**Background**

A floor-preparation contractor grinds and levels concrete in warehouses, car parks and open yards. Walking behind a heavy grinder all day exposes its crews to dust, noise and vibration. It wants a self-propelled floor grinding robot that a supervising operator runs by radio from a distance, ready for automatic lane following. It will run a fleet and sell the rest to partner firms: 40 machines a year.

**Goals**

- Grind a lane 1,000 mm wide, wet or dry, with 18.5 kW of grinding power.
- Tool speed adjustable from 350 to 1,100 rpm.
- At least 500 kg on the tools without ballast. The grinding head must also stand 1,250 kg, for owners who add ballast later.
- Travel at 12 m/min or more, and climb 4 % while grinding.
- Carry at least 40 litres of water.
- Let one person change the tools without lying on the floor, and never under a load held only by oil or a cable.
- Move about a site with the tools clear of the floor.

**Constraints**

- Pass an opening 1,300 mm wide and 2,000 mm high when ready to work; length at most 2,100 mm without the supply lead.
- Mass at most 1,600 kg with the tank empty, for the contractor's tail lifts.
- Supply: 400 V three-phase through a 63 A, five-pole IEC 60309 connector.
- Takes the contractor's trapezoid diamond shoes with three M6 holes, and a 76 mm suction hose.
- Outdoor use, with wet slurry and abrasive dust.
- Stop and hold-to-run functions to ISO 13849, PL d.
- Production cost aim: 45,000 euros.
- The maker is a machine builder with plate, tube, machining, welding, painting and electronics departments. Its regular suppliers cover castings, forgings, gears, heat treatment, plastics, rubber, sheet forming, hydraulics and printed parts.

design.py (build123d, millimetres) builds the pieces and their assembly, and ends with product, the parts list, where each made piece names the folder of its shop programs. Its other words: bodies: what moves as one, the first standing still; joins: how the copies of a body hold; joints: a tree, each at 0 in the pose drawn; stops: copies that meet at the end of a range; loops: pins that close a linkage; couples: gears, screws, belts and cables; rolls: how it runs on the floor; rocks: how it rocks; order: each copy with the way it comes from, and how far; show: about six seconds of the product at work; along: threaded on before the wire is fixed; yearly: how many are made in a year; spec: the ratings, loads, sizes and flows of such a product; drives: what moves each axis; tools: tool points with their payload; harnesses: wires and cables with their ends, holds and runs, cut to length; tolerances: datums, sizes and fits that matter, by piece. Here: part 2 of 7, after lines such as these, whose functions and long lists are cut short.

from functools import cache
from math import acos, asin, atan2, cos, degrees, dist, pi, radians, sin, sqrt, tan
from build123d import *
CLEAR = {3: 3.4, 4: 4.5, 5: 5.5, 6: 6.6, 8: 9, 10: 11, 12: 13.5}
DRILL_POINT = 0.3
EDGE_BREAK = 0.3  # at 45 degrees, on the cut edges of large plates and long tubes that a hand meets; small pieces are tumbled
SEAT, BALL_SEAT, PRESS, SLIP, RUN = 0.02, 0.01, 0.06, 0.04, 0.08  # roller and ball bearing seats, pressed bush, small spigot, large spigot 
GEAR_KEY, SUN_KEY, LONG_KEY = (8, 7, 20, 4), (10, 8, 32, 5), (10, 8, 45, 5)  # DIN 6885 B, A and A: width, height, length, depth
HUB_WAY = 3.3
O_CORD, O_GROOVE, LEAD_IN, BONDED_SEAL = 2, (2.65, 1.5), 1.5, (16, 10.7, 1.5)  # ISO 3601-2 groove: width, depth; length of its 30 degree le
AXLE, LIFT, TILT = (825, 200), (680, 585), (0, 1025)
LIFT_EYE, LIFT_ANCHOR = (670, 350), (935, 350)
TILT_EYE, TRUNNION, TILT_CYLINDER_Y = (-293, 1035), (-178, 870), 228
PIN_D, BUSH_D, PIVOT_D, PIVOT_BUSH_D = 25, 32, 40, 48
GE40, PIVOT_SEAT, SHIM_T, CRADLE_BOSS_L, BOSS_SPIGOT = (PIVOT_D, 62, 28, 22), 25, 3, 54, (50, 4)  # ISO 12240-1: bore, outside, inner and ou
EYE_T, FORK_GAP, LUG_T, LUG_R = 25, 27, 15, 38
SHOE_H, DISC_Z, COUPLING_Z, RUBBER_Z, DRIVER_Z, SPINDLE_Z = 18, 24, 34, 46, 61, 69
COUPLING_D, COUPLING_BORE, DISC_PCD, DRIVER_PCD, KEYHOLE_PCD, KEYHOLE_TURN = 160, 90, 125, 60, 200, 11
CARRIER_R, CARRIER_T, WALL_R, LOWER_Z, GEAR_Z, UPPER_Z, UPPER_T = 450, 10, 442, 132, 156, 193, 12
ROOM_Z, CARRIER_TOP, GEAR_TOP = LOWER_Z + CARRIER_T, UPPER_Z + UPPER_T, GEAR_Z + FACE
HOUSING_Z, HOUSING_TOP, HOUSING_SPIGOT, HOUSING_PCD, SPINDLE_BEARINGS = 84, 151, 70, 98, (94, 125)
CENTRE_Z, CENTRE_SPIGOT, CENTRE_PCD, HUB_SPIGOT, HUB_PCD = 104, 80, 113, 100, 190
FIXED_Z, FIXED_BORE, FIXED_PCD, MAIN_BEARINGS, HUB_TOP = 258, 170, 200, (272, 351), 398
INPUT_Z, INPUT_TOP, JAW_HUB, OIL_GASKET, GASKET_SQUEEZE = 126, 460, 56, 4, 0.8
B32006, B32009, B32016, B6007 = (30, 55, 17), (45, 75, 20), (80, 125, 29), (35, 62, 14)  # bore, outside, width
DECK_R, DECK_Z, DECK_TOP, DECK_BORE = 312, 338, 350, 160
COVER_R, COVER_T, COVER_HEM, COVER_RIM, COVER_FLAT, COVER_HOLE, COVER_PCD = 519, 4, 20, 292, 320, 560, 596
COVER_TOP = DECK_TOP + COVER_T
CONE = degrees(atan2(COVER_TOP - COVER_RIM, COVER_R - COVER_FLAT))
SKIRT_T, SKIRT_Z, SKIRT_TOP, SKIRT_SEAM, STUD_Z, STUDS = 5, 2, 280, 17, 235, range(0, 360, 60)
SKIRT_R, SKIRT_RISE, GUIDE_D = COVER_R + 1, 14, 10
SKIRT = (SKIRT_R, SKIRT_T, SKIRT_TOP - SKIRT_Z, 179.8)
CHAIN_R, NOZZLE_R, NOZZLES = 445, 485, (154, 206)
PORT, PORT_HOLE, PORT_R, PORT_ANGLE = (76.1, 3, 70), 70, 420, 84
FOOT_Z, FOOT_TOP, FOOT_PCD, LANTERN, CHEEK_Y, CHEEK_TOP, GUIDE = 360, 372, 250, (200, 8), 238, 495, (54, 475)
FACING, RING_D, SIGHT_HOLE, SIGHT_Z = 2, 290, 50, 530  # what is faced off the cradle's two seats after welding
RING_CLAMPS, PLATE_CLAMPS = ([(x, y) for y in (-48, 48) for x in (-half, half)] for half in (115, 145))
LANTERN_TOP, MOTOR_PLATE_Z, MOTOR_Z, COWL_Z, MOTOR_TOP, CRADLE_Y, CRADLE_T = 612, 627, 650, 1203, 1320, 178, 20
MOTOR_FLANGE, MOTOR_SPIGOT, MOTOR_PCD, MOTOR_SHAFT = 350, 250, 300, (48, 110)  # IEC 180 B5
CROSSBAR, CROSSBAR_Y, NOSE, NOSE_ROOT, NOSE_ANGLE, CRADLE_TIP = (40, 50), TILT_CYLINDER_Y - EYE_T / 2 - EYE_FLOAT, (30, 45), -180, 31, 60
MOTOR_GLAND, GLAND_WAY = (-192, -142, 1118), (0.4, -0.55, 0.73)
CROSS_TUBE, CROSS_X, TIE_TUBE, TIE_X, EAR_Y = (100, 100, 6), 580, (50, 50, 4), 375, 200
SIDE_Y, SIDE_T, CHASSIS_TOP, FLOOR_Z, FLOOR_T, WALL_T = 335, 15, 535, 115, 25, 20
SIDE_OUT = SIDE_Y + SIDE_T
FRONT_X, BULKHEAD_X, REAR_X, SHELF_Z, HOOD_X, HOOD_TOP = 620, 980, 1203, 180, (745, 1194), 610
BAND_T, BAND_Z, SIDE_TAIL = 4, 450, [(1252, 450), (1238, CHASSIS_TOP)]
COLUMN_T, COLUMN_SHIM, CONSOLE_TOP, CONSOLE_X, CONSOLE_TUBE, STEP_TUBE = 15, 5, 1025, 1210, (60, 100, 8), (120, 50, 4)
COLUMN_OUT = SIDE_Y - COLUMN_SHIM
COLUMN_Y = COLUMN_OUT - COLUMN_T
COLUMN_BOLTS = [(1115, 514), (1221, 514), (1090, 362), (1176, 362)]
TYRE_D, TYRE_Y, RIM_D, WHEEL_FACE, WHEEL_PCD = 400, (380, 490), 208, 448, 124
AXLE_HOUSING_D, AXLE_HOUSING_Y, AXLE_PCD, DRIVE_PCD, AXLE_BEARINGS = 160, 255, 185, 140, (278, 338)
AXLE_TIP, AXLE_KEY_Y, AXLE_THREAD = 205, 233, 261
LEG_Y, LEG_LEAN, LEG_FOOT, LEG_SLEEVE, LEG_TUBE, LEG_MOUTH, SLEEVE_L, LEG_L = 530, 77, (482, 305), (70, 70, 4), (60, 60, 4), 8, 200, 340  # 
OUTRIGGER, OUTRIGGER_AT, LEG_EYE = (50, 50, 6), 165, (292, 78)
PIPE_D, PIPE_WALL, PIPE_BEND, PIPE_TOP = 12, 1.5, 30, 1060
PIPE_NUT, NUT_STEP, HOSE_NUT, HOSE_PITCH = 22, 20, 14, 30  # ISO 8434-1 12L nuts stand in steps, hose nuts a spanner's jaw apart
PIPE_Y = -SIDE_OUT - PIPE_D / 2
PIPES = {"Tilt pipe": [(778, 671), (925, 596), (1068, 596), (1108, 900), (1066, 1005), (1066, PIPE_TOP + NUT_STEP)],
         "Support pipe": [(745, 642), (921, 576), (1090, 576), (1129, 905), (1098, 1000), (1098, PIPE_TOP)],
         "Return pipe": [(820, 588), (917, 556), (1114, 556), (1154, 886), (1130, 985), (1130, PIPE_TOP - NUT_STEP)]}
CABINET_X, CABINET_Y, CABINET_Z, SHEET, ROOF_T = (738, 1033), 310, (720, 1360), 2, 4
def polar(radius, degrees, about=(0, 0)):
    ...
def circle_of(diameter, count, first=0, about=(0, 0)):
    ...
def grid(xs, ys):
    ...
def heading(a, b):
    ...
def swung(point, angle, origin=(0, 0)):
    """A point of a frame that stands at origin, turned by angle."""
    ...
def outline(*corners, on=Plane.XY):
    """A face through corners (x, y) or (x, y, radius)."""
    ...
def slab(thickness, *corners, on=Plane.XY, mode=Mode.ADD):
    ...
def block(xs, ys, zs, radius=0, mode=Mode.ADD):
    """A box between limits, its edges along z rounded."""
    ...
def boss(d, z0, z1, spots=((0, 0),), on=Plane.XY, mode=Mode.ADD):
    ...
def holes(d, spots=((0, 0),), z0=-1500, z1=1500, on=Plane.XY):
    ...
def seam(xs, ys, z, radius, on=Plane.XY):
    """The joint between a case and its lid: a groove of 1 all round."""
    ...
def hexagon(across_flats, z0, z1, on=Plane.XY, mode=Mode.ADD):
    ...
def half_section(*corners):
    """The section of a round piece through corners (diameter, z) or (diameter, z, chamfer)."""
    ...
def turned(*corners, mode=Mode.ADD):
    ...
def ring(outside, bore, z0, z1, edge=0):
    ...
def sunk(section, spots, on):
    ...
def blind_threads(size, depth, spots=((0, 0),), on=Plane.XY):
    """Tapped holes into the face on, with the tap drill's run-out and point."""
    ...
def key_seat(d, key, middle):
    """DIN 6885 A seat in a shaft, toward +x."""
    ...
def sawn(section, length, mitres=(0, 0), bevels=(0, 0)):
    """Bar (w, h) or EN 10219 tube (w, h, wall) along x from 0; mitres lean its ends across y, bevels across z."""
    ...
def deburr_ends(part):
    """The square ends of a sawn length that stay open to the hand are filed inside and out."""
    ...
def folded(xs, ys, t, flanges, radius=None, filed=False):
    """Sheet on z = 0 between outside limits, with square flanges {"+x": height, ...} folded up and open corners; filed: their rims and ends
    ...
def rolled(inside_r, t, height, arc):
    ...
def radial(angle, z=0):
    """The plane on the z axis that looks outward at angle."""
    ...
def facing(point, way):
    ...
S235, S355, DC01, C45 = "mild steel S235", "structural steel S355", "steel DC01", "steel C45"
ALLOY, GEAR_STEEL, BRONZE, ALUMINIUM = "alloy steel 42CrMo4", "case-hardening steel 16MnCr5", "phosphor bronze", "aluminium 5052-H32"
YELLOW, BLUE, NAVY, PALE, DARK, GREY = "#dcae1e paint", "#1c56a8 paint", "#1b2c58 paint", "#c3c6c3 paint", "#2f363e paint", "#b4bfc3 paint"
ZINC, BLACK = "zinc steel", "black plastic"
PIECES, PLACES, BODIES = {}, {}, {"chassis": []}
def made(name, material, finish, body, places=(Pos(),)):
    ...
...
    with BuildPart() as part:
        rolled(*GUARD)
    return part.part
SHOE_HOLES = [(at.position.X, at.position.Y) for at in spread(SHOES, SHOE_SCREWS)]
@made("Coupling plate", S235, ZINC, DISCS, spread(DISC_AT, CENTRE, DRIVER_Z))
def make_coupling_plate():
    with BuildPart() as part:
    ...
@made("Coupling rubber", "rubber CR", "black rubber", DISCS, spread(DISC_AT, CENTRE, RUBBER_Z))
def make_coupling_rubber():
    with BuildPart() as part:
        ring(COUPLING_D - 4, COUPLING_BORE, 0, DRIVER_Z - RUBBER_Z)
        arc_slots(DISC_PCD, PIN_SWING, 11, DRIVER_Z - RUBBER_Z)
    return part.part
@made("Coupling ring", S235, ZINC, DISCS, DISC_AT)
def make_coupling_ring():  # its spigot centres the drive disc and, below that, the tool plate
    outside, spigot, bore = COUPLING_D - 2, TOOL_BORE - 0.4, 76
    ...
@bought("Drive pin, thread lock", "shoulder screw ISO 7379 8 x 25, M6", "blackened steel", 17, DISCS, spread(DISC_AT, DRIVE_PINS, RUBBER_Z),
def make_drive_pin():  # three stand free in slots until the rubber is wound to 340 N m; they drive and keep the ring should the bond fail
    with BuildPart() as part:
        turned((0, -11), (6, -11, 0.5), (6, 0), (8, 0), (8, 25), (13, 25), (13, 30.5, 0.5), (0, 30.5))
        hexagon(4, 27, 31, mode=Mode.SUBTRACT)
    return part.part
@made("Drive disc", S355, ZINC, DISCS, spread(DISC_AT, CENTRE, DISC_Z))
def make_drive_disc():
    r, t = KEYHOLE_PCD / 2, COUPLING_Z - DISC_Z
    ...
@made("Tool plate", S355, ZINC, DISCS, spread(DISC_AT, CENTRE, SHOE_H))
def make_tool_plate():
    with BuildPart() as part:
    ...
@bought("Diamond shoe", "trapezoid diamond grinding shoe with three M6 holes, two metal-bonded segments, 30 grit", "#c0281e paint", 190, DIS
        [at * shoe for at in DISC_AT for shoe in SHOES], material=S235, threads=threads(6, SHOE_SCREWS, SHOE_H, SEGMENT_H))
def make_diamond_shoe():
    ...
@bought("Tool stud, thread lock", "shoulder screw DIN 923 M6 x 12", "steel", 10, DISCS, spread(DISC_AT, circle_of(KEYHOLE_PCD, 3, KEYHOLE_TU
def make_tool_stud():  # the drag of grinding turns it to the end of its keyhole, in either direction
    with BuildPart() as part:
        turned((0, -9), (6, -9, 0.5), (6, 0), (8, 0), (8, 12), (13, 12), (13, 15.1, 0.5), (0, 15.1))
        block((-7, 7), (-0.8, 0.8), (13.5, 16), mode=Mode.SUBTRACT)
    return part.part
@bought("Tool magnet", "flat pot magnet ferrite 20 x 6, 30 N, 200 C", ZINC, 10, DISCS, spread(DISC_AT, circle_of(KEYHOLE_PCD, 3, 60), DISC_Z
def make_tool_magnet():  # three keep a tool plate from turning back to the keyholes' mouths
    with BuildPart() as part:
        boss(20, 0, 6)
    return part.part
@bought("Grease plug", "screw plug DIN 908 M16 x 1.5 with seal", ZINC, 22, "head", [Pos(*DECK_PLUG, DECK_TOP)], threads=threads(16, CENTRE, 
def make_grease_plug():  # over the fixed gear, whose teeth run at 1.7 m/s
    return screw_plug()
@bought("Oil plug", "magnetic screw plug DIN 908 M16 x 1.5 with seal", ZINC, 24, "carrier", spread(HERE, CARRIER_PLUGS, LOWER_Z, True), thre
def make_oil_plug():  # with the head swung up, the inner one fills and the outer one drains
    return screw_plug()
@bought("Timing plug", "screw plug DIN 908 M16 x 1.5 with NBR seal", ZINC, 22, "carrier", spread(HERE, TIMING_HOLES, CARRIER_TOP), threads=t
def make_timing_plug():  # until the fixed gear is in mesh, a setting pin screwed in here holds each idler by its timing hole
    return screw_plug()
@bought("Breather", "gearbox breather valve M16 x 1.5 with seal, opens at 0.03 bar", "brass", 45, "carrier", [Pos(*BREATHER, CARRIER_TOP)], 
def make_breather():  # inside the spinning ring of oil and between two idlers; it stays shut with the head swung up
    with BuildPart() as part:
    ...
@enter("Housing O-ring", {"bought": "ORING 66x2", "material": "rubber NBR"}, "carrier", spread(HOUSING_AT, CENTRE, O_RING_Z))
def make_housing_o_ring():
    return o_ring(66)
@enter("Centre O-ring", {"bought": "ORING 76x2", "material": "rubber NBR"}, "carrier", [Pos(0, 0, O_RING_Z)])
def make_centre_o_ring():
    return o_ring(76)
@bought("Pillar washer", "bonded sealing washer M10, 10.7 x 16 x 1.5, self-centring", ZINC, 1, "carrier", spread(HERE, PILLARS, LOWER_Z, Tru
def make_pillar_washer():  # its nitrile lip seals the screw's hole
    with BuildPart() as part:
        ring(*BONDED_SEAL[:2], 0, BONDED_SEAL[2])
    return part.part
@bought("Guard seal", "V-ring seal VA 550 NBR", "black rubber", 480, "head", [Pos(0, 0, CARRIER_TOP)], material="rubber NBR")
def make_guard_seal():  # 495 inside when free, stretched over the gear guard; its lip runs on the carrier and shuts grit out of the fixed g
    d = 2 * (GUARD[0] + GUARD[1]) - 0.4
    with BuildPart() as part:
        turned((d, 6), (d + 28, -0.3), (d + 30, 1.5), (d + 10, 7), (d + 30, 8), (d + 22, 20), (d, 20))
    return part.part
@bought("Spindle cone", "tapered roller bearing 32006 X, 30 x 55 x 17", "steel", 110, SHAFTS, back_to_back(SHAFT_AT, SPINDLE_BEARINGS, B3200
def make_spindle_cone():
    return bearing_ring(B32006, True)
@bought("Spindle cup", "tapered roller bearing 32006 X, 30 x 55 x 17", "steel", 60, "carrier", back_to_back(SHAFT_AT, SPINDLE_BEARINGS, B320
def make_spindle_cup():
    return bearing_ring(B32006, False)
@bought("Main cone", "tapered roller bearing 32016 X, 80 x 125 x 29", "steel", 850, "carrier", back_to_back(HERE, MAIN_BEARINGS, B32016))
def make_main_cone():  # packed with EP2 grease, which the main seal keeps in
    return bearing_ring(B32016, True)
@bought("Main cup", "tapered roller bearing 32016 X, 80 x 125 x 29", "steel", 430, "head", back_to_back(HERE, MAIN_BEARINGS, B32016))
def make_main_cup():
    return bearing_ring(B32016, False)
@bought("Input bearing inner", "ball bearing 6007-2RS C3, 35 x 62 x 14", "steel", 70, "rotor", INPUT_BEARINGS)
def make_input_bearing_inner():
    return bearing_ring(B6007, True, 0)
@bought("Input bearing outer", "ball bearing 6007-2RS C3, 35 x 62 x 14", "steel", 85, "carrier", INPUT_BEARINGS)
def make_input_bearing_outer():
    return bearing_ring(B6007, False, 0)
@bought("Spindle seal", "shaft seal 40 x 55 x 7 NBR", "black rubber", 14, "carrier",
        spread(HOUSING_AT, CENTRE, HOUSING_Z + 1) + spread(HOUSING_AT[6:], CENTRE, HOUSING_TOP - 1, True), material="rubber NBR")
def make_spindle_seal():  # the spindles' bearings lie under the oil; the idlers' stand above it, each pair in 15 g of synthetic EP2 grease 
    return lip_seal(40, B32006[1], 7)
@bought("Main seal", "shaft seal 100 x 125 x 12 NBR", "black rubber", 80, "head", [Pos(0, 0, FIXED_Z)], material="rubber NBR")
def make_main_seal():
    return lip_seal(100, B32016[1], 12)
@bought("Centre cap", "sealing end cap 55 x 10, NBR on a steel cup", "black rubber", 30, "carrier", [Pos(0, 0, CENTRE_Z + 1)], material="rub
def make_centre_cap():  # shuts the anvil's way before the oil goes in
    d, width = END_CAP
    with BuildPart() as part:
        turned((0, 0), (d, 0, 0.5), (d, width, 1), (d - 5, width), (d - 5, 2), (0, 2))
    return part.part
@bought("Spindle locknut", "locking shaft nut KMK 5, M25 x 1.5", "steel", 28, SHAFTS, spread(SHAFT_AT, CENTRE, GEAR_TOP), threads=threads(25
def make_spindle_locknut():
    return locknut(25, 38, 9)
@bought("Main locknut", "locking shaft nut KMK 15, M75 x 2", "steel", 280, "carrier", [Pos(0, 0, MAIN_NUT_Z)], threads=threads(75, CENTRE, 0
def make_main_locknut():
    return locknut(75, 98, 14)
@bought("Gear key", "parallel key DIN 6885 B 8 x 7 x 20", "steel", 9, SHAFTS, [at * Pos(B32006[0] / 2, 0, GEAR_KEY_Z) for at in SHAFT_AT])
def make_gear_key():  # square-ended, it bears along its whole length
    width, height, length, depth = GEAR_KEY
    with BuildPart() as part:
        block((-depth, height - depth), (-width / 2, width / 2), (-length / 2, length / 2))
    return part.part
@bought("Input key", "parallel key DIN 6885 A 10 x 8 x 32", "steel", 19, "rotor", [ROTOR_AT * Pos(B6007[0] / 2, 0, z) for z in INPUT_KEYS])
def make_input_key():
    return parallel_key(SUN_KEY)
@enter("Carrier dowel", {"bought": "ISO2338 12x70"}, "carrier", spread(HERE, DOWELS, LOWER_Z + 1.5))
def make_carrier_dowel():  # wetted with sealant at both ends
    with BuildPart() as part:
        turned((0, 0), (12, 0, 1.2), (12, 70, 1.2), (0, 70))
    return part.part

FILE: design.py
@bought("Jaw coupling", "double-cardanic jaw coupling size 48, 192 long, 310 N m, 0.8 radial offset, keyed bores 35 and 48", "steel", 5900, "rotor", [ROTOR_AT])
def make_jaw_coupling():
    top, tip = INPUT_TOP, MOTOR_Z - MOTOR_SHAFT[1]
    with BuildPart() as part:
        turned((35.03, top - JAW_HUB, 1), (85, top - JAW_HUB, 1), (85, top - 20), (105, top - 20, 1), (105, top), (100, top), (100, top + 28), (105, top + 28), (105, tip - 28),
               (100, tip - 28), (100, tip), (105, tip), (105, tip + 20, 1), (85, tip + 20), (85, tip + JAW_HUB, 1), (48.02, tip + JAW_HUB, 1), (48.02, tip - 0.5), (0, tip - 0.5),
               (0, top + 0.5), (35.03, top + 0.5))
        block((0, 17.5 + HUB_WAY), (-5, 5), (top - JAW_HUB, top), mode=Mode.SUBTRACT)
        block((0, 27.8), (-7, 7), (tip, tip + JAW_HUB), mode=Mode.SUBTRACT)
    return part.part


standard("Housing screw, thread lock", "ISO4762 M8x20", "carrier", spread(HOUSING_AT, circle_of(HOUSING_PCD, 6), LOWER_Z - 10, True))
standard("Centre screw, thread lock", "ISO4762 M8x20", "carrier", spread(HERE, circle_of(CENTRE_PCD, 6), LOWER_Z - 10, True))
standard("Hub screw, thread lock", "ISO4762 M10x35", "carrier", spread(HERE, circle_of(HUB_PCD, 8), CARRIER_TOP + 23))
standard("Lower pillar screw, thread lock", "ISO4762 M10x25", "carrier", spread(HERE, PILLARS, LOWER_Z - BONDED_SEAL[2], True))
standard("Upper pillar screw, thread lock", "ISO4762 M10x25", "carrier", spread(HERE, PILLARS, CARRIER_TOP + BONDED_SEAL[2]))
standard("Fixed gear screw, thread lock", "ISO4762 M10x90", "head", spread([FIXED_AT], FIXED_BOLTS, FIXED_Z, True))
standard("Coupling screw, thread lock", "ISO4762 M8x20", DISCS, spread(DISC_AT, circle_of(DRIVER_PCD, 4, 45), DRIVER_Z, True))
standard("Disc screw, thread lock", "ISO10642 M10x20", DISCS, spread(DISC_AT, circle_of(DISC_PCD, 3, 60), DISC_Z, True))
standard("Shoe screw", "ISO10642 M6x12", DISCS, spread(DISC_AT, SHOE_HOLES, DISC_Z))  # the drive disc lies on their heads and keeps them in


# ================================================================ cover and skirt
def on_cone(radius, angle):
    return Rot(0, 0, angle) * Pos(radius, 0, COVER_TOP - (radius - COVER_FLAT) * tan(radians(CONE))) * Rot(0, CONE, 0)


def on_wall(radius, angle):
    return Rot(0, 0, angle) * Pos(radius, 0, STUD_Z) * Rot(0, 90, 0)


def cover_line(inset):
    """The cover's section (r, z, bend radius), inset from its outside."""
    return [(COVER_HOLE / 2, COVER_TOP - inset), (COVER_FLAT - inset * tan(radians(CONE / 2)), COVER_TOP - inset, 24 - inset),
            (COVER_R - inset, COVER_RIM - inset * tan(radians(45 - CONE / 2)), 14 - inset), (COVER_R - inset, COVER_HEM)]


BUTTONS = [on_wall(SKIRT_R + SKIRT_T, a) for a in STUDS] + [on_cone(CHAIN_R, a) for a in STUDS]
BUTTON_T, CHAIN_WIRE, GUIDE_L, PORT_SPOT = 6, 3, 14, polar(PORT_R, PORT_ANGLE)


@made("Head cover", ALUMINIUM, "aluminium", "head")
def make_head_cover():  # lies on the deck, and lifts off once the cradle is unscrewed
    with BuildPart() as part:  # its wall guards the tools and backs the skirt down to 10 above the floor with the segments worn out
        revolve(outline(*cover_line(0), *cover_line(COVER_T)[::-1], on=Plane.XZ), Axis.Z)
        holes(CLEAR[8], circle_of(COVER_PCD, 8, 22.5))
        holes(PORT_HOLE, [PORT_SPOT])
        for angle in STUDS:
            holes(GUIDE_D + SKIRT_RISE, z0=COVER_R - 10, on=radial(angle, STUD_Z + SKIRT_RISE / 2))
            holes(CLEAR[6], z0=-20, z1=5, on=Plane(on_cone(CHAIN_R, angle)))
        for angle in NOZZLES:
            holes(CLEAR[10], z0=-20, z1=5, on=Plane(on_cone(NOZZLE_R, angle)))
    return part.part


@made("Vacuum port", "aluminium 6063-T6", "aluminium", "head", [on_cone(PORT_R, PORT_ANGLE) * Rot(0, -CONE, 0)])
def make_vacuum_port():  # for a 76 mm suction hose, which rises freely outside the far beam
    with BuildPart() as part:
        ring(PORT[0], PORT[0] - 2 * PORT[1], -20, PORT[2])
        split(bisect_by=Plane(Rot(0, CONE, 0)))
    return part.part


@made("Skirt half", "rubber CR", "#565b60 rubber", "skirt", [Rot(0, 0, SKIRT_SEAM + a) * Pos(0, 0, SKIRT_Z) for a in (0, 180)])
def make_skirt_half():  # hangs loose round the cover, and rides up as the segments wear
    with BuildPart() as part:
        rolled(*SKIRT)
        for angle in STUDS[1:4]:
            holes(GUIDE_D, z0=COVER_R - 5, on=radial(angle - SKIRT_SEAM, STUD_Z - SKIRT_Z))
    return part.part


@bought("Skirt band", "stainless band clamp 1050 x 14", "stainless steel", 380, "skirt", [Pos(0, 0, SKIRT_TOP - 15)])
def make_skirt_band():  # a hoop for the two halves, set 1 clear of the cover all round
    r = SKIRT_R + SKIRT_T
    with BuildPart() as part:
        ring(2 * r + 2, 2 * r, 0, 14)
        block((-22, 22), (r + 0.2, r + 10), (0, 14))
    return part.part


@made("Skirt button", "aluminium 6061-T6", "aluminium", ["skirt", "head"], BUTTONS)
def make_skirt_button():
    with BuildPart() as part:
        ring(24, CLEAR[6], 0, BUTTON_T)
    return part.part


@made("Skirt guide", "stainless steel 303", "stainless steel", "skirt", spread(BUTTONS[:6], CENTRE, -GUIDE_L))
def make_skirt_guide():  # rides in a wide hole of the cover
    with BuildPart() as part:
        turned((CLEAR[6], 0), (39, 0, 0.5), (39, 3, 0.5), (GUIDE_D, 3), (GUIDE_D, GUIDE_L), (CLEAR[6], GUIDE_L))
    return part.part


@bought("Skirt chain", "welded long-link chain 3 mm, 5 links", ZINC, 25, "head", [Rot(0, 0, a) for a in STUDS])
def make_skirt_chain():  # the skirt's screw hangs in the lowest link, and is free to rise in it
    lift = BUTTON_T + CHAIN_WIRE / 2
    low, high = ((at * Pos(x, 0, lift)).position for at, x in ((BUTTONS[0], 3.5), (BUTTONS[6], -3.5)))
    knee = Vector(low.X, 0, high.Z - (low.X - high.X) * tan(radians(CONE)))
    joints = [a + (b - a) * k / links for a, b, links in ((low, knee, 2), (knee, high, 3)) for k in range(links)] + [high]
    with BuildPart() as part:
        for k, (a, b) in enumerate(zip(joints, joints[1:])):
            with BuildSketch(Plane((a + b) / 2, x_dir=b - a, z_dir=(0, 1, 0) if k % 2 else (b - a).cross(Vector(0, 1, 0)))):
                SlotOverall((b - a).length + 2 * CHAIN_WIRE - 0.6, 7 + 2 * CHAIN_WIRE)
                SlotOverall((b - a).length - 0.6, 7, mode=Mode.SUBTRACT)
            extrude(amount=CHAIN_WIRE / 2, both=True)
    return part.part


@bought("Water nozzle", "water nozzle M10 x 1 with 10 mm hose tail", "aluminium", 12, "head", [on_cone(NOZZLE_R, a) for a in NOZZLES], threads=threads(10, CENTRE, 0, -11, 1, True))
def make_water_nozzle():
    with BuildPart() as part:
        boss(10, -11, 24)
        hexagon(17, 0, 7)
        holes(5)
    return part.part


WATER_TEE = (-200, 0)
TEE_PORTS = [facing((0, 0, 22), way).offset(32) for way in ((0, 0, 1), (-0.4, 0.7, 0.6), (-0.4, -0.7, 0.6))]


@bought("Water tee", "three-way hose distributor 10 mm, foot M8", "stainless steel", 150, "head", [Pos(*WATER_TEE, DECK_TOP)], threads=threads(8, CENTRE, 0, -10, male=True))
def make_water_tee():
    with BuildPart() as part:
        turned((0, -10), (8, -10), (8, 0), (26, 0), (26, 34, 3), (0, 34))
        for port in TEE_PORTS:
            boss(10, -26, 0, on=port)
        for port in TEE_PORTS:
            holes(5, z0=-33, on=port)
    return part.part


standard("Cover screw, thread lock", "ISO4762 M8x20", "head", spread(HERE, circle_of(COVER_PCD, 8, 22.5), COVER_TOP))
standard("Skirt screw", "ISO4762 M6x35", "skirt", spread(BUTTONS[:6], CENTRE, BUTTON_T + CHAIN_WIRE))
standard("Chain screw", "ISO4762 M6x25", "head", spread(BUTTONS[6:], CENTRE, BUTTON_T + CHAIN_WIRE))
standard("Chain nut", "ISO7040 M6", ["skirt", "head"], spread(BUTTONS[:6], CENTRE, -GUIDE_L, True) + spread(BUTTONS[6:], CENTRE, -COVER_T, True))
standard("Nozzle nut", "ISO4035 M10x1", "head", spread(PLACES["Water nozzle"], CENTRE, -COVER_T, True))

# ================================================================ cradle and motor
CRADLE_OUT = CRADLE_Y + CRADLE_T
NOSE_LAP = (NOSE_ROOT + NOSE[0] / 2 / sin(radians(NOSE_ANGLE)), CRADLE_Y)
NOSE_L = (NOSE_LAP[0] - TILT_EYE[0] - CROSSBAR[0] / 2) / cos(radians(NOSE_ANGLE))
PIVOT_SCREW_Y, EYE_SCREW_Y, RIB_X = CRADLE_OUT + 28, CROSSBAR_Y - 25, 222


# The welded cradle is faced and bored in line at its ring and its motor plate, and line-bored through both bosses
@made("Cradle ring", S355, NAVY, "head", [Pos(0, 0, DECK_TOP)])
def make_cradle_ring():
    with BuildPart() as part:
        ring(RING_D, DECK_BORE, 0, FOOT_Z - DECK_TOP)
        holes(CLEAR[8], RING_CLAMPS)
        holes(CLEAR[12], circle_of(FOOT_PCD, 8))
    return part.part


@made("Cradle foot", S355, NAVY, "head", [Pos(0, 0, FOOT_Z)])
def make_cradle_foot():
    with BuildPart() as part:
        slab(FOOT_TOP - FOOT_Z, (-158, -70, 40), (-30, -CHEEK_Y), (RIB_X + 22, -CHEEK_Y), (RIB_X + 22, CHEEK_Y), (-30, CHEEK_Y), (-158, 70, 40))
        holes(DECK_BORE + 4)
        holes(CLEAR[12], circle_of(FOOT_PCD, 8))
    return part.part


@made("Lantern", S355, DARK, "head", [Pos(0, 0, FOOT_TOP)])
def make_lantern():
    with BuildPart() as part:
        ring(LANTERN[0], LANTERN[0] - 2 * LANTERN[1], 0, LANTERN_TOP - FOOT_TOP)
        holes(SIGHT_HOLE, z0=0, on=radial(90, SIGHT_Z - FOOT_TOP))  # shows the coupling
    return part.part


@bought("Sight plug", "rubber blanking plug 50", "black rubber", 25, "head", [radial(90, SIGHT_Z).offset(LANTERN[0] / 2)], material="rubber EPDM")
def make_sight_plug():
    with BuildPart() as part:
        turned((0, 0), (42, 0), (42, -14), (SIGHT_HOLE + 0.6, -14, 1.5), (SIGHT_HOLE + 0.6, 0), (58, 0), (58, 3, 1), (0, 3))
    return part.part


@made("Lantern flange", S355, DARK, "head", [Pos(0, 0, LANTERN_TOP)])
def make_lantern_flange():
    with BuildPart() as part:
        ring(MOTOR_SPIGOT + 26, 150, 0, MOTOR_PLATE_Z - LANTERN_TOP)
    return part.part


@made("Guide cheek", S355, NAVY, "head", pair(CHEEK_Y, 12))
def make_guide_cheek():
    with BuildPart() as part:
        slab(12, (-40, FOOT_Z), (375, FOOT_Z, 10), (375, CHEEK_TOP, 20), (-40, CHEEK_TOP, 20))
    return part.part


@made("Cradle rib", S355, NAVY, "head", [crosswise(RIB_X)])
def make_cradle_rib():
    with BuildPart() as part:
        block((-CHEEK_Y, CHEEK_Y), (FOOT_TOP, CHEEK_TOP - 10), (0, 10))
    return part.part


@made("Motor plate", S355, BLUE, "head", [Pos(0, 0, MOTOR_PLATE_Z)])
def make_motor_plate():
    with BuildPart() as part:
        slab(MOTOR_Z - MOTOR_PLATE_Z, (-CRADLE_Y, -CRADLE_Y, 130), (215, -CRADLE_Y), (215, CRADLE_Y), (-CRADLE_Y, CRADLE_Y, 130))
        holes(MOTOR_SPIGOT + RUN)  # IEC 180 B5, F8
        holes(16, circle_of(MOTOR_PCD, 4, 45))
        holes(CLEAR[8], PLATE_CLAMPS)
    return part.part


@made("Cradle side", S355, BLUE, "head", pair(CRADLE_Y, CRADLE_T))
def make_cradle_side(filed=True):  # too wide for the vise and without holes to screw it down by, it has its edges broken by hand
    low, top = TILT_EYE[1] - CRADLE_TIP / 2, TILT_EYE[1] + CRADLE_TIP / 2
    with BuildPart() as part:
        slab(CRADLE_T, (-48, MOTOR_PLATE_Z - 10), (222, MOTOR_PLATE_Z - 10, 10), (222, top, 15), (NOSE_ROOT, top), (NOSE_ROOT, low), (-48, low - 17, 40))
        slab(CRADLE_T, (12, 765, 15), (176, 765, 15), (176, low, 15), (70, low, 15), (12, low - 70, 15), mode=Mode.SUBTRACT)
        boss(BOSS_SPIGOT[0] + 2 * CRADLE_T, 0, CRADLE_T, [TILT])
        holes(BOSS_SPIGOT[0] + 0.4, [TILT])
        if filed:
            chamfer(part.faces().filter_by(Axis.Z).edges(), EDGE_BREAK)
    return part.part


@made("Cradle nose", S355, BLUE, "head", [Pos(0, 0, TILT_EYE[1]) * Rot(a, 0, 0) * Pos(*polar(-NOSE_L, NOSE_ANGLE, NOSE_LAP)) * Rot(0, 0, NOSE_ANGLE) for a in (180, 0)])
def make_cradle_nose():  # its long mitre laps the side's inner face by 58, with land for a 6 mm fillet all round
    return tube(NOSE, NOSE_L, (NOSE_ANGLE, NOSE_ANGLE - 90))


@made("Crossbar", S355, BLUE, "head", [across(*TILT_EYE, CROSSBAR_Y)])
def make_crossbar():
    with BuildPart() as part:
        sawn(CROSSBAR, 2 * CROSSBAR_Y)
        deburr_ends(part)
        for s in (-1, 1):
            sunk(half_section((0, 0), (PIN_D, 0), (PIN_D, -54), (0, -54 - DRILL_POINT * PIN_D)), CENTRE, facing((CROSSBAR_Y * (1 + s), 0, 0), (s, 0, 0)))
            holes(CLEAR[8], [(CROSSBAR_Y + s * EYE_SCREW_Y, 0)], z0=0)
    return part.part


@made("Cradle spur", S355, BLUE, "head", [side(CRADLE_T / 2, TILT_EYE)])
def make_cradle_spur():
    front, top = -CROSSBAR[0] / 2, CROSSBAR[1] / 2
    with BuildPart() as part:
        slab(CRADLE_T, (front, -15), (front, top), (0, top), (-72, 126, 5), (-102, 105, 5))
    return part.part


@made("Cradle boss", S355, BLUE, "head", [side(-CRADLE_OUT, TILT), side(CRADLE_OUT, TILT) * Rot(0, 180, 0)])
def make_cradle_boss():
    spigot, depth = BOSS_SPIGOT
    with BuildPart() as part:
        turned((PIVOT_D, -depth, 1), (spigot, -depth, 1), (spigot, 0), (64, 0, 1), (64, CRADLE_BOSS_L, 1), (PIVOT_D, CRADLE_BOSS_L, 1))
        holes(CLEAR[8], z0=0, on=radial(90, 28))
    return part.part


MOTOR = "induction motor IEC 180 B5, 400 V 18.5 kW, 1470 rpm, 120 N m, IP55, with thermistors"


@bought("Main motor", MOTOR, "#1d2026 paint", 96000, "head")
def make_main_motor():
    lid, ys, zs = Plane.YZ.offset(-262), (-98, 98), (1067, 1222)
    with BuildPart() as part:
        turned((56, MOTOR_Z - 5), (MOTOR_SPIGOT, MOTOR_Z - 5, 1), (MOTOR_SPIGOT, MOTOR_Z), (MOTOR_FLANGE, MOTOR_Z), (MOTOR_FLANGE, MOTOR_Z + 15, 2), (230, MOTOR_Z + 15),
               (230, 725), (284, 750), (284, COWL_Z + 25), (0, COWL_Z + 25), (0, 1190), (55.1, 1190), (55.1, 1130), (187, 1130), (187, 790), (55.1, 790), (55.1, MOTOR_Z))
        with BuildSketch(Plane.XY.offset(760)):
            with PolarLocations(153, 44):
                Rectangle(30, 5)
        extrude(amount=COWL_Z + 20 - 760)
        block((-180, -130), (-70, 70), (1080, 1195))
        slab(86, *[(y, z, 16) for y, z in grid(ys[:1], zs) + grid(ys[1:], zs[::-1])], on=lid)  # terminal box, with a ribbed lid on four screws
        seam(ys, zs, 20, 16, lid)
        boss(11, -4, 0, grid((ys[0] + 14, ys[1] - 14), (zs[0] + 14, zs[1] - 14)), lid)
        with Locations(lid.location * Pos(0, sum(zs) / 2)), GridLocations(0, 26, 1, 5):
            Box(140, 6, 8)
        block((-238, -184), (-134, -74), (1067, 1100), 8)
        hexagon(34, -14, -4, facing(MOTOR_GLAND, GLAND_WAY))
        boss(30, -45, 0, on=facing(MOTOR_GLAND, GLAND_WAY))
        holes(19, circle_of(MOTOR_PCD, 4, 45), z1=MOTOR_Z + 20)
    return part.part


@bought("Main rotor", MOTOR, "steel", 41000, "rotor", [ROTOR_AT])
def make_main_rotor():
    d, tip = MOTOR_SHAFT[0], MOTOR_Z - MOTOR_SHAFT[1]
    with BuildPart() as part:
        turned((0, tip), (d, tip, 1), (d, MOTOR_Z), (55, MOTOR_Z), (55, 790.1), (70, 790.1), (70, 830), (186, 830), (186, 1090), (70, 1090), (70, 1129.9), (55, 1129.9), (55, 1185), (0, 1185))
        block((0, 27.5), (-7, 7), (tip + 5, tip + 100))
    return part.part


@bought("Fan cowl", MOTOR, "#c9ced4 paint", 3000, "head")
def make_fan_cowl():
    with BuildPart() as part:
        for inset, mode in ((0, Mode.ADD), (3, Mode.SUBTRACT)):
            rows = ((COWL_Z, 171), (COWL_Z + 40, 171), (COWL_Z + 44, 168), (COWL_Z + 66, 168), (MOTOR_TOP - 22, 152), (MOTOR_TOP - 8 - inset, 128))
            loft([outline(*[(*c, r - inset - 25) for c in circle_of(sqrt(8) * (r - inset), 4, 45)], on=Plane.XY.offset(z)) for z, r in rows], ruled=True, mode=mode)
        with Locations((0, 0, MOTOR_TOP - 8)), GridLocations(28, 28, 7, 7):
            Box(20, 20, 12, mode=Mode.SUBTRACT)
        for angle in range(45, 360, 90):
            slab(5.5, (-9, -16), (9, -16), (6, 48, 4), (-6, 48, 4), on=radial(angle, COWL_Z + 16).offset(177.5))  # a rib over each screw
            boss(12, 180, 187, on=radial(angle, COWL_Z + 16))
            hexagon(5, 184, 187, radial(angle, COWL_Z + 16), Mode.SUBTRACT)
    return part.part


standard("Foot screw, thread lock", "ISO4762 M12x40", "head", spread(HERE, circle_of(FOOT_PCD, 8), FOOT_TOP))
standard("Motor washer", "ISO7089 M16", "head", spread(HERE, circle_of(MOTOR_PCD, 4, 45), MOTOR_Z + 15))

standard("Motor bolt, thread lock", "ISO4017 M16x35", "head", spread(PLACES["Motor washer"], CENTRE, 3))


# ================================================================ chassis
OUTRIGGER_SPOT = polar(OUTRIGGER_AT, LEG_LEAN, LEG_FOOT)
FLANGE_BOLTS = grid((-58, 58), (-42, 42))
LEG_BOLTS = [swung(p, 0, OUTRIGGER_SPOT) for p in FLANGE_BOLTS]
AXLE_BOLTS = circle_of(AXLE_PCD, 6)
DRIVER_SPOT, DRIVER_SCREWS = (830, 385), grid((-72, 72), [0])
PACK_SCREWS, FUSE_SPOT, FUSE_SCREWS, HOOD_SCREWS = grid((-30, 30), [500]), (0, 432), [(-62, -20), (62, 20)], (-270, -195, -130, 130, 270)
BULKHEAD_BACK, FLOOR_TOP, BATTERY_Z = BULKHEAD_X + WALL_T, FLOOR_Z + FLOOR_T, SHELF_Z + FLOOR_T
BATTERY, BATTERY_X, BATTERY_Y, BATTERY_BOLTS, BATTERY_CLAMP_T = (172, 260, 195), 1100, 140, grid((-18, 18), [0]), 20
HATCH_SILL, HATCH_T, HATCH_SCREWS, HOOD_LID = 290, 4, grid((-295, 295), (320, 505)), (1085, 170)
MASTER_SPOT, MASTER_SCREWS, HOSE_NOTCH = (262, 585), grid((-32, 32), [0]), 1120
FLOOR_DRAINS, FRONT_CLAMPS, CORNER_R = grid((680, 1050), (-280, 280)), grid((-260, 260), [320]), 2


@made("Chassis side", S355, DARK, "chassis", pair(SIDE_Y, SIDE_T))
def make_chassis_side():
    with BuildPart() as part:
        slab(SIDE_T, (380, CHASSIS_TOP, 10), (380, 450, 20), (425, 400, 20), (FRONT_X - 10, 400, 30), (FRONT_X - 10, FLOOR_Z - 10, 10), (1075, FLOOR_Z - 10, 10),
             (1105, SHELF_Z - 12, 20), (SIDE_TAIL[0][0], SHELF_Z - 12, 20), (*SIDE_TAIL[0], 40), (*SIDE_TAIL[1], 10))
        holes(AXLE_HOUSING_D + 0.4, [AXLE])
        holes(10, [swung(p, 0, AXLE) for p in AXLE_BOLTS])
        holes(12, LEG_BOLTS)
        holes(CLEAR[12], COLUMN_BOLTS)
        holes(5, [swung(p, 0, DRIVER_SPOT) for p in DRIVER_SCREWS])
    return part.part


@made("Chassis floor", S355, DARK, "chassis", [Pos(0, 0, FLOOR_Z)])
def make_chassis_floor():
    with BuildPart() as part:
        block((FRONT_X + WALL_T, 1100), (-SIDE_Y, SIDE_Y), (0, FLOOR_T))
        for ys in ((-SIDE_OUT - 20, 17 - AXLE_HOUSING_Y), (AXLE_HOUSING_Y - 17, SIDE_OUT + 20)):
            block((AXLE[0] - 58, AXLE[0] + 58), ys, (0, FLOOR_T), 4, Mode.SUBTRACT)  # round the axle housings
        fillet(part.edges().filter_by(Axis.Z).filter_by(lambda edge: abs(edge.center().Y) > SIDE_Y - 1), CORNER_R)
        holes(CLEAR[8], FLOOR_DRAINS)  # they drain both bays, and hold the plate while its edges are broken
    return part.part


@made("Front plate", S355, DARK, "chassis", [crosswise(FRONT_X)])
def make_front_plate():
    top = CHASSIS_TOP - 15
    with BuildPart() as part:
        corners = [(-48, top), (-SIDE_Y, top), (-SIDE_Y, FLOOR_Z), (SIDE_Y, FLOOR_Z), (SIDE_Y, top), (48, top)]
        slab(WALL_T, *[(*corner, CORNER_R) for corner in corners], (48, 295, 20), (-48, 295, 20))
        holes(CLEAR[8], FRONT_CLAMPS)  # they hold the plate while its edges are broken
    return part.part


@made("Bulkhead", S355, DARK, "chassis", [crosswise(BULKHEAD_X)])
def make_bulkhead():
    top = HOOD_TOP - SHEET
    with BuildPart() as part:
        slab(WALL_T, (-SIDE_Y, FLOOR_TOP), (SIDE_Y, FLOOR_TOP), (SIDE_Y, 525), (295, 525), (295, top, 10), (-295, top, 10), (-295, 525), (-SIDE_Y, 525))
        for y in (-220, 130):
            block((y, y + 90), (385, 455), (0, WALL_T), 25, Mode.SUBTRACT)  # ways for cables and hoses
        block((-40, 40), (535, top + 20), (0, WALL_T), 10, Mode.SUBTRACT)
        holes(CLEAR[10], PACK_SCREWS)
        holes(5, [swung(p, 0, FUSE_SPOT) for p in FUSE_SCREWS])
        blind_threads(6, 14, grid([WALL_T / 2], HOOD_SCREWS), Plane.ZX.offset(top))
    return part.part


@made("Battery shelf", S355, DARK, "chassis", [Pos(0, 0, SHELF_Z)])
def make_battery_shelf():
    with BuildPart() as part:
        block((BULKHEAD_BACK, REAR_X), (-SIDE_Y, SIDE_Y), (0, FLOOR_T))
        holes(10, [swung(p, 0, (BATTERY_X, 0)) for p in BATTERY_BOLTS])
    return part.part


@made("Rear plate", S355, DARK, "chassis", [crosswise(REAR_X)])
def make_rear_plate():
    with BuildPart() as part:
        block((-SIDE_Y, SIDE_Y), (SHELF_Z, 325), (0, FLOOR_T))
        block((5 - COLUMN_Y, COLUMN_Y - 5), (325, CHASSIS_TOP), (0, FLOOR_T))
        block((-276, 276), (HATCH_SILL, CHASSIS_TOP + 20), (0, FLOOR_T), 5, Mode.SUBTRACT)  # the batteries come out here
        holes(8, HATCH_SCREWS)
    return part.part


@made("Battery hatch", S235, DARK, "chassis", [crosswise(REAR_X + FLOOR_T)])
def make_battery_hatch():
    with BuildPart() as part:
        block((7 - COLUMN_Y, COLUMN_Y - 7), (HATCH_SILL - 8, CHASSIS_TOP), (0, HATCH_T), 8)
        holes(CLEAR[8], HATCH_SCREWS)
    return part.part


@made("Rear step", S235, DARK, "chassis", [across(REAR_X + FLOOR_T + STEP_TUBE[0] / 2, 250, SIDE_Y)])
def make_rear_step():
    with BuildPart() as part:
        sawn(STEP_TUBE, 2 * SIDE_Y)
        deburr_ends(part)
    return part.part


@made("Step stay", S235, PALE, "chassis", pair(SIDE_Y, 10))
def make_step_stay():
    low, high = (polar(reach, heading(*SIDE_TAIL), SIDE_TAIL[0]) for reach in (15, 72))
    with BuildPart() as part:
        slab(10, (1263, 225), (1278, 225), (1270, 455, 60), (1253, 528, 5), high, low, (1256, 450, 20))
    return part.part


@made("Side band", S355, DARK, "chassis", pair(SIDE_OUT, BAND_T))
def make_side_band():
    with BuildPart() as part:
        block((604, 1196), (BAND_Z, CHASSIS_TOP), (0, BAND_T), 4)
        holes(32, COLUMN_BOLTS[:1])
    return part.part


@made("Lashing lug", S355, PALE, "chassis", pair(SIDE_OUT, 10, (1088, 110)))
def make_lashing_lug():
    with BuildPart() as part:
        block((-70, 16), (-16, 16), (0, 10), 5)
        holes(14)
    return part.part


@made("Hinge ear", S355, DARK, "chassis", pair(EAR_Y - EYE_T / 2, EYE_T, LIFT))
def make_hinge_ear():
    root = FRONT_X + WALL_T - LIFT[0]
    with BuildPart() as part:
        slab(EYE_T, (root, -200), (root + 25, -200), (LUG_R, -70, 30), (LUG_R, LUG_R, LUG_R - 1), (root, LUG_R, LUG_R - 1))
        holes(BUSH_D)
        holes(6, z0=0, on=radial(90, EYE_T / 2))
    return part.part


def lug(reach, radius, t=LUG_T):
    """Its pin is on the origin, its root reach away toward -x."""
    with BuildPart() as part:
        block((-reach, 0), (-radius, radius), (0, t))
        boss(2 * radius, 0, t)
        holes(PIN_D)
    return part.part


@made("Anchor lug", S355, DARK, "chassis", pair(FORK_GAP / 2, LUG_T, LIFT_ANCHOR, 180))
def make_anchor_lug():
    return lug(BULKHEAD_X - LIFT_ANCHOR[0], LUG_R)


def hood_window(margin, zs, mode=Mode.ADD):
    """For the cables from the cabinet; it is open toward the lid's seam."""
    block((760 - margin, 852 + margin), (-152 - margin, 2 * HOOD_LID[1]), zs, 20 + margin, mode)


@bought("Hood grommet", "edge trim grommet for 2 mm sheet", "black rubber", 40, "chassis", [Pos(0, 0, HOOD_TOP) * OVER], material="rubber EPDM")
def make_hood_grommet():
    with BuildPart() as part:
        hood_window(5, (-2.5, 0))
        hood_window(0, (0, SHEET + 5))
        hood_window(-3, (-2.5, SHEET + 5), Mode.SUBTRACT)
        split(bisect_by=Plane.XZ.offset(2 - HOOD_LID[1]))
    return part.part


@bought("Hood trim", "edge trim for 2 mm sheet, 120 long", "black rubber", 7, "chassis", [Pos(HOSE_NOTCH, -215, HOOD_TOP - SHEET)], material="rubber EPDM")
def make_hood_trim():
    with BuildPart() as part:
        block((-8, 3), (-60, 60), (-2.5, SHEET + 2.5))
        block((-8, 0), (-60, 60), (0, SHEET), mode=Mode.SUBTRACT)
    return part.part


@made("Hood", DC01, DARK, "chassis", [Pos(0, 0, HOOD_TOP) * OVER])
def make_hood():  # with the lift at its top, 28 stay between it and the cabinet
    with BuildPart() as part:
        folded(HOOD_X, (-CABINET_Y, CABINET_Y), SHEET, dict.fromkeys(("-x", "-y", "+y"), HOOD_TOP - CHASSIS_TOP))
        holes(CLEAR[6], [(BULKHEAD_X + WALL_T / 2, -y) for y in HOOD_SCREWS[:2]])
        block((HOSE_NOTCH, HOOD_X[1] + 20), (140, 290), (0, SHEET), 15, Mode.SUBTRACT)  # hoses from the valves
        block((HOOD_X[0] - 5, HOOD_LID[0]), (-CABINET_Y - 5, HOOD_LID[1]), (0, HOOD_TOP), mode=Mode.SUBTRACT)
    return part.part


@made("Hood lid", DC01, DARK, "chassis", PLACES["Hood"])
def make_hood_lid():  # draws out to the far side, past the cables, and opens the bay of pump, fuses, drivers and lift cylinder
    with BuildPart() as part:
        folded((HOOD_X[0], HOOD_LID[0] - 1), (-CABINET_Y, HOOD_LID[1] - 1), SHEET, dict.fromkeys(("-x", "-y"), HOOD_TOP - CHASSIS_TOP))
        holes(CLEAR[6], [(BULKHEAD_X + WALL_T / 2, -y) for y in HOOD_SCREWS[2:]])
        hood_window(0, (0, SHEET), Mode.SUBTRACT)
    return part.part


@made("Column", S235, DARK, "chassis", pair(COLUMN_Y, COLUMN_T))
def make_column():
    with BuildPart() as part:
        slab(COLUMN_T, (1062, 338, 10), (1198, 338, 10), (1242, 500, 20), (1236, CHASSIS_TOP), (1218, 560, 20), (1206, 680, 100), (1250, 990, 20), (1250, CONSOLE_TOP),
             (1174, CONSOLE_TOP), (1128, 560, 20), (1092, CHASSIS_TOP, 10))
        holes(12, COLUMN_BOLTS)
    return part.part


@made("Column shim", S235, ZINC, "chassis", pair(COLUMN_OUT, COLUMN_SHIM))
def make_column_shim():  # the console goes in with 5 of room a side; each shim is then cut from 2 to 8 plate to suit its gap
    with BuildPart() as part:
        slab(COLUMN_SHIM, (1066, 342, 8), (1195, 342, 8), (1238, 500, 16), (1235, 531, 6), (1095, 531, 8))
        holes(CLEAR[12], COLUMN_BOLTS)
    return part.part


VALVE_SCREWS, PUMP_SPOT, PUMP_SCREWS = grid([CONSOLE_X], (-285, -180)), (170, 700), grid([0], (-55, 55))
CONSOLE_PANEL_X = HOOD_X[1] + 2


@made("Console beam", S235, DARK, "chassis", [across(CONSOLE_X, CONSOLE_TOP - CONSOLE_TUBE[1] / 2, COLUMN_Y)])
def make_console_beam():
    with BuildPart() as part:
        sawn(CONSOLE_TUBE, 2 * COLUMN_Y)
        holes(8, [(COLUMN_Y + y, 0) for _, y in VALVE_SCREWS], z0=0)
    return part.part


@made("Console panel", S235, DARK, "chassis", [crosswise(CONSOLE_PANEL_X)])
def make_console_panel():
    with BuildPart() as part:
        block((-COLUMN_Y, COLUMN_Y), (CHASSIS_TOP + 2, CONSOLE_TOP - CONSOLE_TUBE[1]), (0, 6))
        holes(CLEAR[8], [swung(p, 0, PUMP_SPOT) for p in PUMP_SCREWS])
        block((-295, -140), (850, 905), (0, 6), 20, Mode.SUBTRACT)  # hoses
        block((PUMP_SPOT[0] - 35, PUMP_SPOT[0] + 35), (560, 600), (0, 6), 15, Mode.SUBTRACT)
        block(*[(middle - 21, middle + 21) for middle in MASTER_SPOT], (0, 6), 3, Mode.SUBTRACT)
        holes(6, [swung(p, 0, MASTER_SPOT) for p in MASTER_SCREWS])
    return part.part


TAB_T, CLAMP_HOLES = 10, [(10, 0), (88, 0)]
CLAMP_AT = [side(TAB_T - SIDE_OUT, (955, CHASSIS_TOP), 90), side(TAB_T - SIDE_OUT, (1064, 742))]


@made("Pipe tab", S235, DARK, "chassis", CLAMP_AT)
def make_pipe_tab():
    with BuildPart() as part:
        block((0, 104), (-14, 14), (0, TAB_T))
        holes(6, CLAMP_HOLES)
    return part.part


@made("Tab packer", S235, DARK, "chassis", [CLAMP_AT[1] * OVER])
def make_tab_packer():  # stands the column's tab 26 off the passing cabinet
    with BuildPart() as part:
        block((90, 118), (-22, 22), (0, SIDE_OUT - TAB_T - COLUMN_OUT))
    return part.part


@made("Pipe clamp", S235, ZINC, "chassis", spread(CLAMP_AT, CENTRE, TAB_T + PIPE_D))
def make_pipe_clamp():
    with BuildPart() as part:
        block((0, 98), (-12, 12), (0, 6), 5)
        holes(CLEAR[6], CLAMP_HOLES)
    return part.part


def bent_tube(points, d, wall, radius):
    with BuildPart() as part:
        with BuildLine() as path:
            FilletPolyline(*points, radius=radius)
        with BuildSketch(Plane((*points[0], 0), z_dir=(*polar(1, heading(*points[:2])), 0))):
            Circle(d / 2)
            Circle(d / 2 - wall, mode=Mode.SUBTRACT)
        sweep(path=path.wire())
    return part.part


@made("Tilt pipe", S235, ZINC, "chassis", [side(PIPE_Y)])
def make_tilt_pipe():
    return bent_tube(PIPES["Tilt pipe"], PIPE_D, PIPE_WALL, PIPE_BEND)


@made("Support pipe", S235, ZINC, "chassis", [side(PIPE_Y)])
def make_support_pipe():
    return bent_tube(PIPES["Support pipe"], PIPE_D, PIPE_WALL, PIPE_BEND)


@made("Return pipe", S235, ZINC, "chassis", [side(PIPE_Y)])
def make_return_pipe():
    return bent_tube(PIPES["Return pipe"], PIPE_D, PIPE_WALL, PIPE_BEND)


UNION_AT = [side(PIPE_Y, p[0], heading(p[1], p[0])) * Rot(0, 90, branch) for p, branch in zip(PIPES.values(), (0, 0, 180))]
UNION_PORTS = [facing((0, 0, 34), (0, 0, 1)), facing((20, 0, 12), (1, 0, 0))]


@bought("Pipe union", "cutting-ring tee union 12L, ISO 8434-1", ZINC, 110, "chassis", UNION_AT)
def make_pipe_union():
    with BuildPart() as part:
        boss(15, -10, 34)
        hexagon(PIPE_NUT, -10, 4)
        hexagon(PIPE_NUT, 20, 34)
        boss(14, 0, 20, on=facing((0, 0, 12), (1, 0, 0)))
        holes(PIPE_D, z1=0)
        holes(8)
        holes(8, z0=-20, on=UNION_PORTS[1])
    return part.part


HAND_VALVE, VALVE_BLOCK, VALVE_Y = (1193, -363), (-386, -340), [-256 + HOSE_PITCH * k for k in range(3)]  # cabinet and desk pass 25 or more from the valves
VALVE_OUTLET, VALVE_LEVER = (facing((x, HAND_VALVE[1], z), (1, 0, 0)) for x, z in ((1265, 1155), (1220, 1196)))
VALVE_PORTS = [facing((1256, y, CONSOLE_TOP - 16), (0, 0, -1)) for y in VALVE_Y]
PUMP_PORTS = [facing((s * HOSE_PITCH / 2, -70, 40), (0, -1, 0)) for s in (-1, 1)]
PACK_PORTS = [facing((*spot, WALL_T + 16), (0, 0, 1)) for spot in grid((-24, 24), (582, 548))]  # on adaptors that stand through the bulkhead

@bought("Valve bank", "hydraulic valve bank 210 bar, coils 24 V 20 W with hand overrides: 4/3 seat valve for the lift, 3/3 seat valve with throttled float position for the tilt, "
        "4/3 valve with flow divider for the supports (middle position: P shut, A and B to tank), relief valve 160 bar, pressure transducer", "#454c55 paint", 9000, "chassis",
        threads=threads(22, [HAND_VALVE], 1112, 1128, 1.5))
def make_valve_bank():  # at rest all three valves shut the pressure line; the pack runs only while one of them is switched
    with BuildPart() as part:
        block((1148, 1222), VALVE_BLOCK, (CONSOLE_TOP, 1128), 4)
        block((1196, 1240), (VALVE_BLOCK[1] - 8, -167), (CONSOLE_TOP, CONSOLE_TOP + 70), 4)
        for k, path in enumerate(PIPES.values()):
            x, top = path[-1]
            hexagon(PIPE_NUT, top - 10, top + 6, Plane((x, PIPE_Y, 0)))
            boss(14, top, top + 40, [(x, PIPE_Y)])
            boss(13, 0, 1150 - x, on=facing((x, PIPE_Y, top + 32), (1, 0, 0)))
            holes(PIPE_D, [(x, PIPE_Y)], z0=top - 10, z1=top)
            for d, length in ((36, 50), (12, 58)):  # coil and hand override
                boss(d, 0, length, on=facing((1240, -275 + 45 * k, CONSOLE_TOP + 38), (1, 0, 0)))
        block((1236, 1270), (-268, -155), (CONSOLE_TOP, CONSOLE_TOP + 18))
        for port in VALVE_PORTS:
            hexagon(HOSE_NUT, -18, 0, port)
        holes(CLEAR[8], VALVE_SCREWS)
        holes(22, [HAND_VALVE], z0=1110)
    return part.part


@bought("Valve head", "outlet block with hand lowering valve, M22 x 1.5 two-way union", "aluminium", 600, "chassis",
        threads=threads(22, [HAND_VALVE], 1114, 1128, 1.5, True) + [{"male": False, "d": 10, "pitch": 1.5, "from": list(VALVE_LEVER.origin), "to": list(VALVE_LEVER.offset(-16).origin)}])
def make_valve_head():  # the bank's return leaves through it; its lever opens the tilt line to the tank hose, which lowers the head only once both lock valves are screwed open
    with BuildPart() as part:
        slab(36, (1166, 1128), (1220, 1128), (1220, 1212, 4), (1166, 1218, 10), on=Plane.XZ.offset(-HAND_VALVE[1] - 18))
        hexagon(24, -45, 0, VALVE_OUTLET)
        boss(22, 1114, 1128, [HAND_VALVE])
        holes(10, z0=-16, on=VALVE_LEVER)
    return part.part


@bought("Valve lever", "ball handle M10 x 95", BLACK, 80, "chassis", [VALVE_LEVER], threads=threads(10, CENTRE, 0, -14, male=True))
def make_valve_lever():
    with BuildPart() as part:
        turned((0, -14), (10, -14), (10, 0), (20, 0), (10, 25), (10, 80), (0, 80))
        with Locations((0, 0, 82)):
            Sphere(13)
    return part.part


@bought("Hand pump", "hydraulic hand pump 25 cm3, 250 bar, with stowed handle", DARK, 3800, "chassis", [crosswise(CONSOLE_PANEL_X + 6, *PUMP_SPOT)], threads=threads(8, PUMP_SCREWS, 0, 16))
def make_hand_pump():
    with BuildPart() as part:
        block((-32, 32), (-70, 70), (0, 62), 8)
        boss(30, 70, 115, on=facing((0, 0, 34), (0, 1, 0)))
        block((-14, 14), (105, 135), (15, 85))
        boss(22, 130, 310, on=facing((0, 0, 70), (0, 1, 0)))
        holes(8, PUMP_SCREWS, z1=16)
    return part.part


@bought("Power pack", "hydraulic power pack 24 V 800 W, 2 l/min, 160 bar, 4 l tank, with start relay", "#30343a paint", 14000, "chassis",
        [crosswise(BULKHEAD_X)], threads=threads(10, PACK_SCREWS, 0, -18))
def make_power_pack():
    with BuildPart() as part:
        block((-50, 50), (475, 605), (-125, 0), 6)
        for d, a, b in ((114, -230, -50), (120, 50, 295)):
            boss(d, a, b, on=facing((0, 545, -64), (1, 0, 0)))
        for port in PACK_PORTS:
            hexagon(17, -port.origin.Z, 0, port)
        holes(10, PACK_SCREWS, z0=-18)
    return part.part


@bought("Battery", "AGM lead-acid battery 12 V 75 Ah", "#3a3d42 plastic", 23500, "chassis", [Pos(BATTERY_X, s * BATTERY_Y, BATTERY_Z) for s in (-1, 1)])
def make_battery():
    with BuildPart() as part:
        block((-BATTERY[0] / 2, BATTERY[0] / 2), (-BATTERY[1] / 2, BATTERY[1] / 2), (0, BATTERY[2]), 8)
        boss(18, BATTERY[2], BATTERY[2] + 8, grid([-55], (-100, 100)))
        boss(6, BATTERY[2], BATTERY[2] + 20, grid([-55], (-100, 100)))
    return part.part


@bought("Battery switch", "battery master switch and circuit breaker 70 A 48 V, panel mount, studs M6, IP67", BLACK, 130, "chassis", [crosswise(CONSOLE_PANEL_X + 6, *MASTER_SPOT)])
def make_battery_switch():
    with BuildPart() as part:
        block((-39, 39), (-24, 24), (0, 6), 6)
        block((-20, 20), (-20, 20), (-28, 10), 3)
        block((-16, 10), (-3, 3), (10, 16))
        boss(6, -42, -28, grid((-11, 11), [0]))
        holes(CLEAR[6], MASTER_SCREWS)
    return part.part


@made("Battery frame", S235, DARK, "chassis", [Pos(BATTERY_X, 0, BATTERY_Z)])
def make_battery_frame():
    with BuildPart() as part:
        with BuildSketch():
            Rectangle(BATTERY[0] + 24, 2 * BATTERY_Y + BATTERY[1] + 30)
            with Locations((0, -BATTERY_Y), (0, BATTERY_Y)):
                RectangleRounded(BATTERY[0] + 0.8, BATTERY[1] + 0.8, 8, mode=Mode.SUBTRACT)
        extrude(amount=10)
        block((-38, 38), (-20, 20), (0, 10), mode=Mode.SUBTRACT)
    return part.part


@made("Battery clamp", "acetal (POM)", BLACK, "chassis", [Pos(BATTERY_X, 0, BATTERY_Z + BATTERY[2])])
def make_battery_clamp():  # an insulator, so that it shorts no post even when loose; two bolts keep it from turning
    with BuildPart() as part:
        block((-35, 35), (-90, 90), (0, BATTERY_CLAMP_T), 8)
        holes(CLEAR[10], BATTERY_BOLTS)
    return part.part


@bought("Wheel driver", "brushless motor driver 24 V 30 A, 60 A peak, RS-485, STO, brake output", "aluminium", 600, "chassis",
        [at * OVER for at in outward(SIDE_Y, [DRIVER_SPOT])])
def make_wheel_driver():
    with BuildPart() as part:
        block((-80, 80), (-48, 48), (0, 4), 5)
        block((-63, 63), (-48, 48), (4, 34), 4)
        holes(CLEAR[5], DRIVER_SCREWS)
    return part.part


@bought("Fuse block", "24 V distribution block with minus bar and resetting fuses 50 A, 35 A, 2 x 30 A, 7.5 A (SAE J553 type II)", BLACK, 300, "chassis", [crosswise(BULKHEAD_X, *FUSE_SPOT)])
def make_fuse_block():  # turning the battery switch off resets them
    with BuildPart() as part:
        block((-70, 70), (-28, 28), (-4, 0), 5)
        block((-54, 54), (-28, 28), (-32, -4), 4)
        holes(CLEAR[5], FUSE_SCREWS)
    return part.part


standard("Column bolt", "ISO4017 M12x35", "chassis", outward(SIDE_OUT, COLUMN_BOLTS))
standard("Hood screw", "ISO4762 M6x12", "chassis", spread(HERE, grid([BULKHEAD_X + WALL_T / 2], HOOD_SCREWS), HOOD_TOP))
standard("Pipe clamp screw", "ISO4762 M6x25", "chassis", spread(PLACES["Pipe clamp"], CLAMP_HOLES, 6))
standard("Valve screw", "ISO4762 M8x80", "chassis", spread(HERE, VALVE_SCREWS, CONSOLE_TOP + 70))
standard("Hand pump screw", "ISO4762 M8x20", "chassis", spread(PLACES["Hand pump"], PUMP_SCREWS, -6, True))
standard("Master screw", "ISO4762 M6x12", "chassis", spread(PLACES["Battery switch"], MASTER_SCREWS, 6))
standard("Hatch screw", "ISO4762 M8x20", "chassis", spread(PLACES["Battery hatch"], HATCH_SCREWS, HATCH_T))
standard("Pack screw", "ISO4762 M10x35", "chassis", spread([crosswise(BULKHEAD_BACK)], PACK_SCREWS))
standard("Battery bolt, thread lock", "ISO4762 M10x240", "chassis", spread(PLACES["Battery clamp"], BATTERY_BOLTS, BATTERY_CLAMP_T))
standard("Driver screw", "ISO4762 M5x12", "chassis", spread(PLACES["Wheel driver"], DRIVER_SCREWS, 4))
standard("Fuse block screw", "ISO4762 M5x12", "chassis", spread(PLACES["Fuse block"], FUSE_SCREWS, -4, True))

# ================================================================ wheel drives; z runs outward from the robot's middle
AXLE_AT, WHEELS = outward(0, [AXLE]), sides("wheel")
GEARMOTOR = "brushless gear motor 24 V 400 W, 256:1, 275 N m, with encoder and holding brake"


@made("Axle housing", C45, ZINC, "chassis", AXLE_AT)
def make_axle_housing():
    cup, (low, high), d = B32009[1] - SEAT, AXLE_BEARINGS, AXLE_HOUSING_D
    with BuildPart() as part:
        turned((cup, AXLE_HOUSING_Y, 1), (d, AXLE_HOUSING_Y, 2), (d, SIDE_OUT), (208, SIDE_OUT, 0.5), (208, SIDE_OUT + 12, 1), (110, SIDE_OUT + 12), (110, 370, 1),
               (cup, 370, 1), (cup, high), (67, high), (67, low + B32009[2]), (cup, low + B32009[2]))
        holes(CLEAR[10], AXLE_BOLTS)
        blind_threads(10, 16, circle_of(DRIVE_PCD, 4, 45), Plane.YX.offset(-AXLE_HOUSING_Y))
    return part.part

@made("Stub axle", ALLOY, "blackened steel", WHEELS, AXLE_AT)
def make_stub_axle():
    seat, (low, high) = B32009[0] + SEAT, AXLE_BEARINGS
    with BuildPart() as part:
        turned((0, AXLE_TIP), (35 - SLIP, AXLE_TIP, 1), (35 - SLIP, AXLE_THREAD), (40, AXLE_THREAD, 1), (40, low - 1), (37.8, low - 1), (37.8, low + 2), (seat, low + 2, 0.5),  # M40 x 1.5
               (seat, high + B32009[2]), (55, high + B32009[2], 1), (55, WHEEL_FACE - 18, 4), (148, WHEEL_FACE - 18, 1), (148, WHEEL_FACE, 1), (79.8, WHEEL_FACE),
               (79.8, WHEEL_FACE + 7, 1), (0, WHEEL_FACE + 7))
        holes(12, circle_of(WHEEL_PCD, 6, 30))
        key_seat(35, LONG_KEY, AXLE_KEY_Y)
    return part.part


@made("Axle spacer", C45, "steel", WHEELS, spread(AXLE_AT, CENTRE, AXLE_BEARINGS[0] + B32009[2]))
def make_axle_spacer():  # lapped at assembly to suit its pair of greased bearings, for 0.02 to 0.05 of end play with the nut at 200 N m
    with BuildPart() as part:
        ring(54, B32009[0] + 0.2, 0, AXLE_BEARINGS[1] - AXLE_BEARINGS[0] - B32009[2], 0.5)
    return part.part


@bought("Axle cone", "tapered roller bearing 32009 X, 45 x 75 x 20", "steel", 220, WHEELS, back_to_back(AXLE_AT, AXLE_BEARINGS, B32009))
def make_axle_cone():
    return bearing_ring(B32009, True)
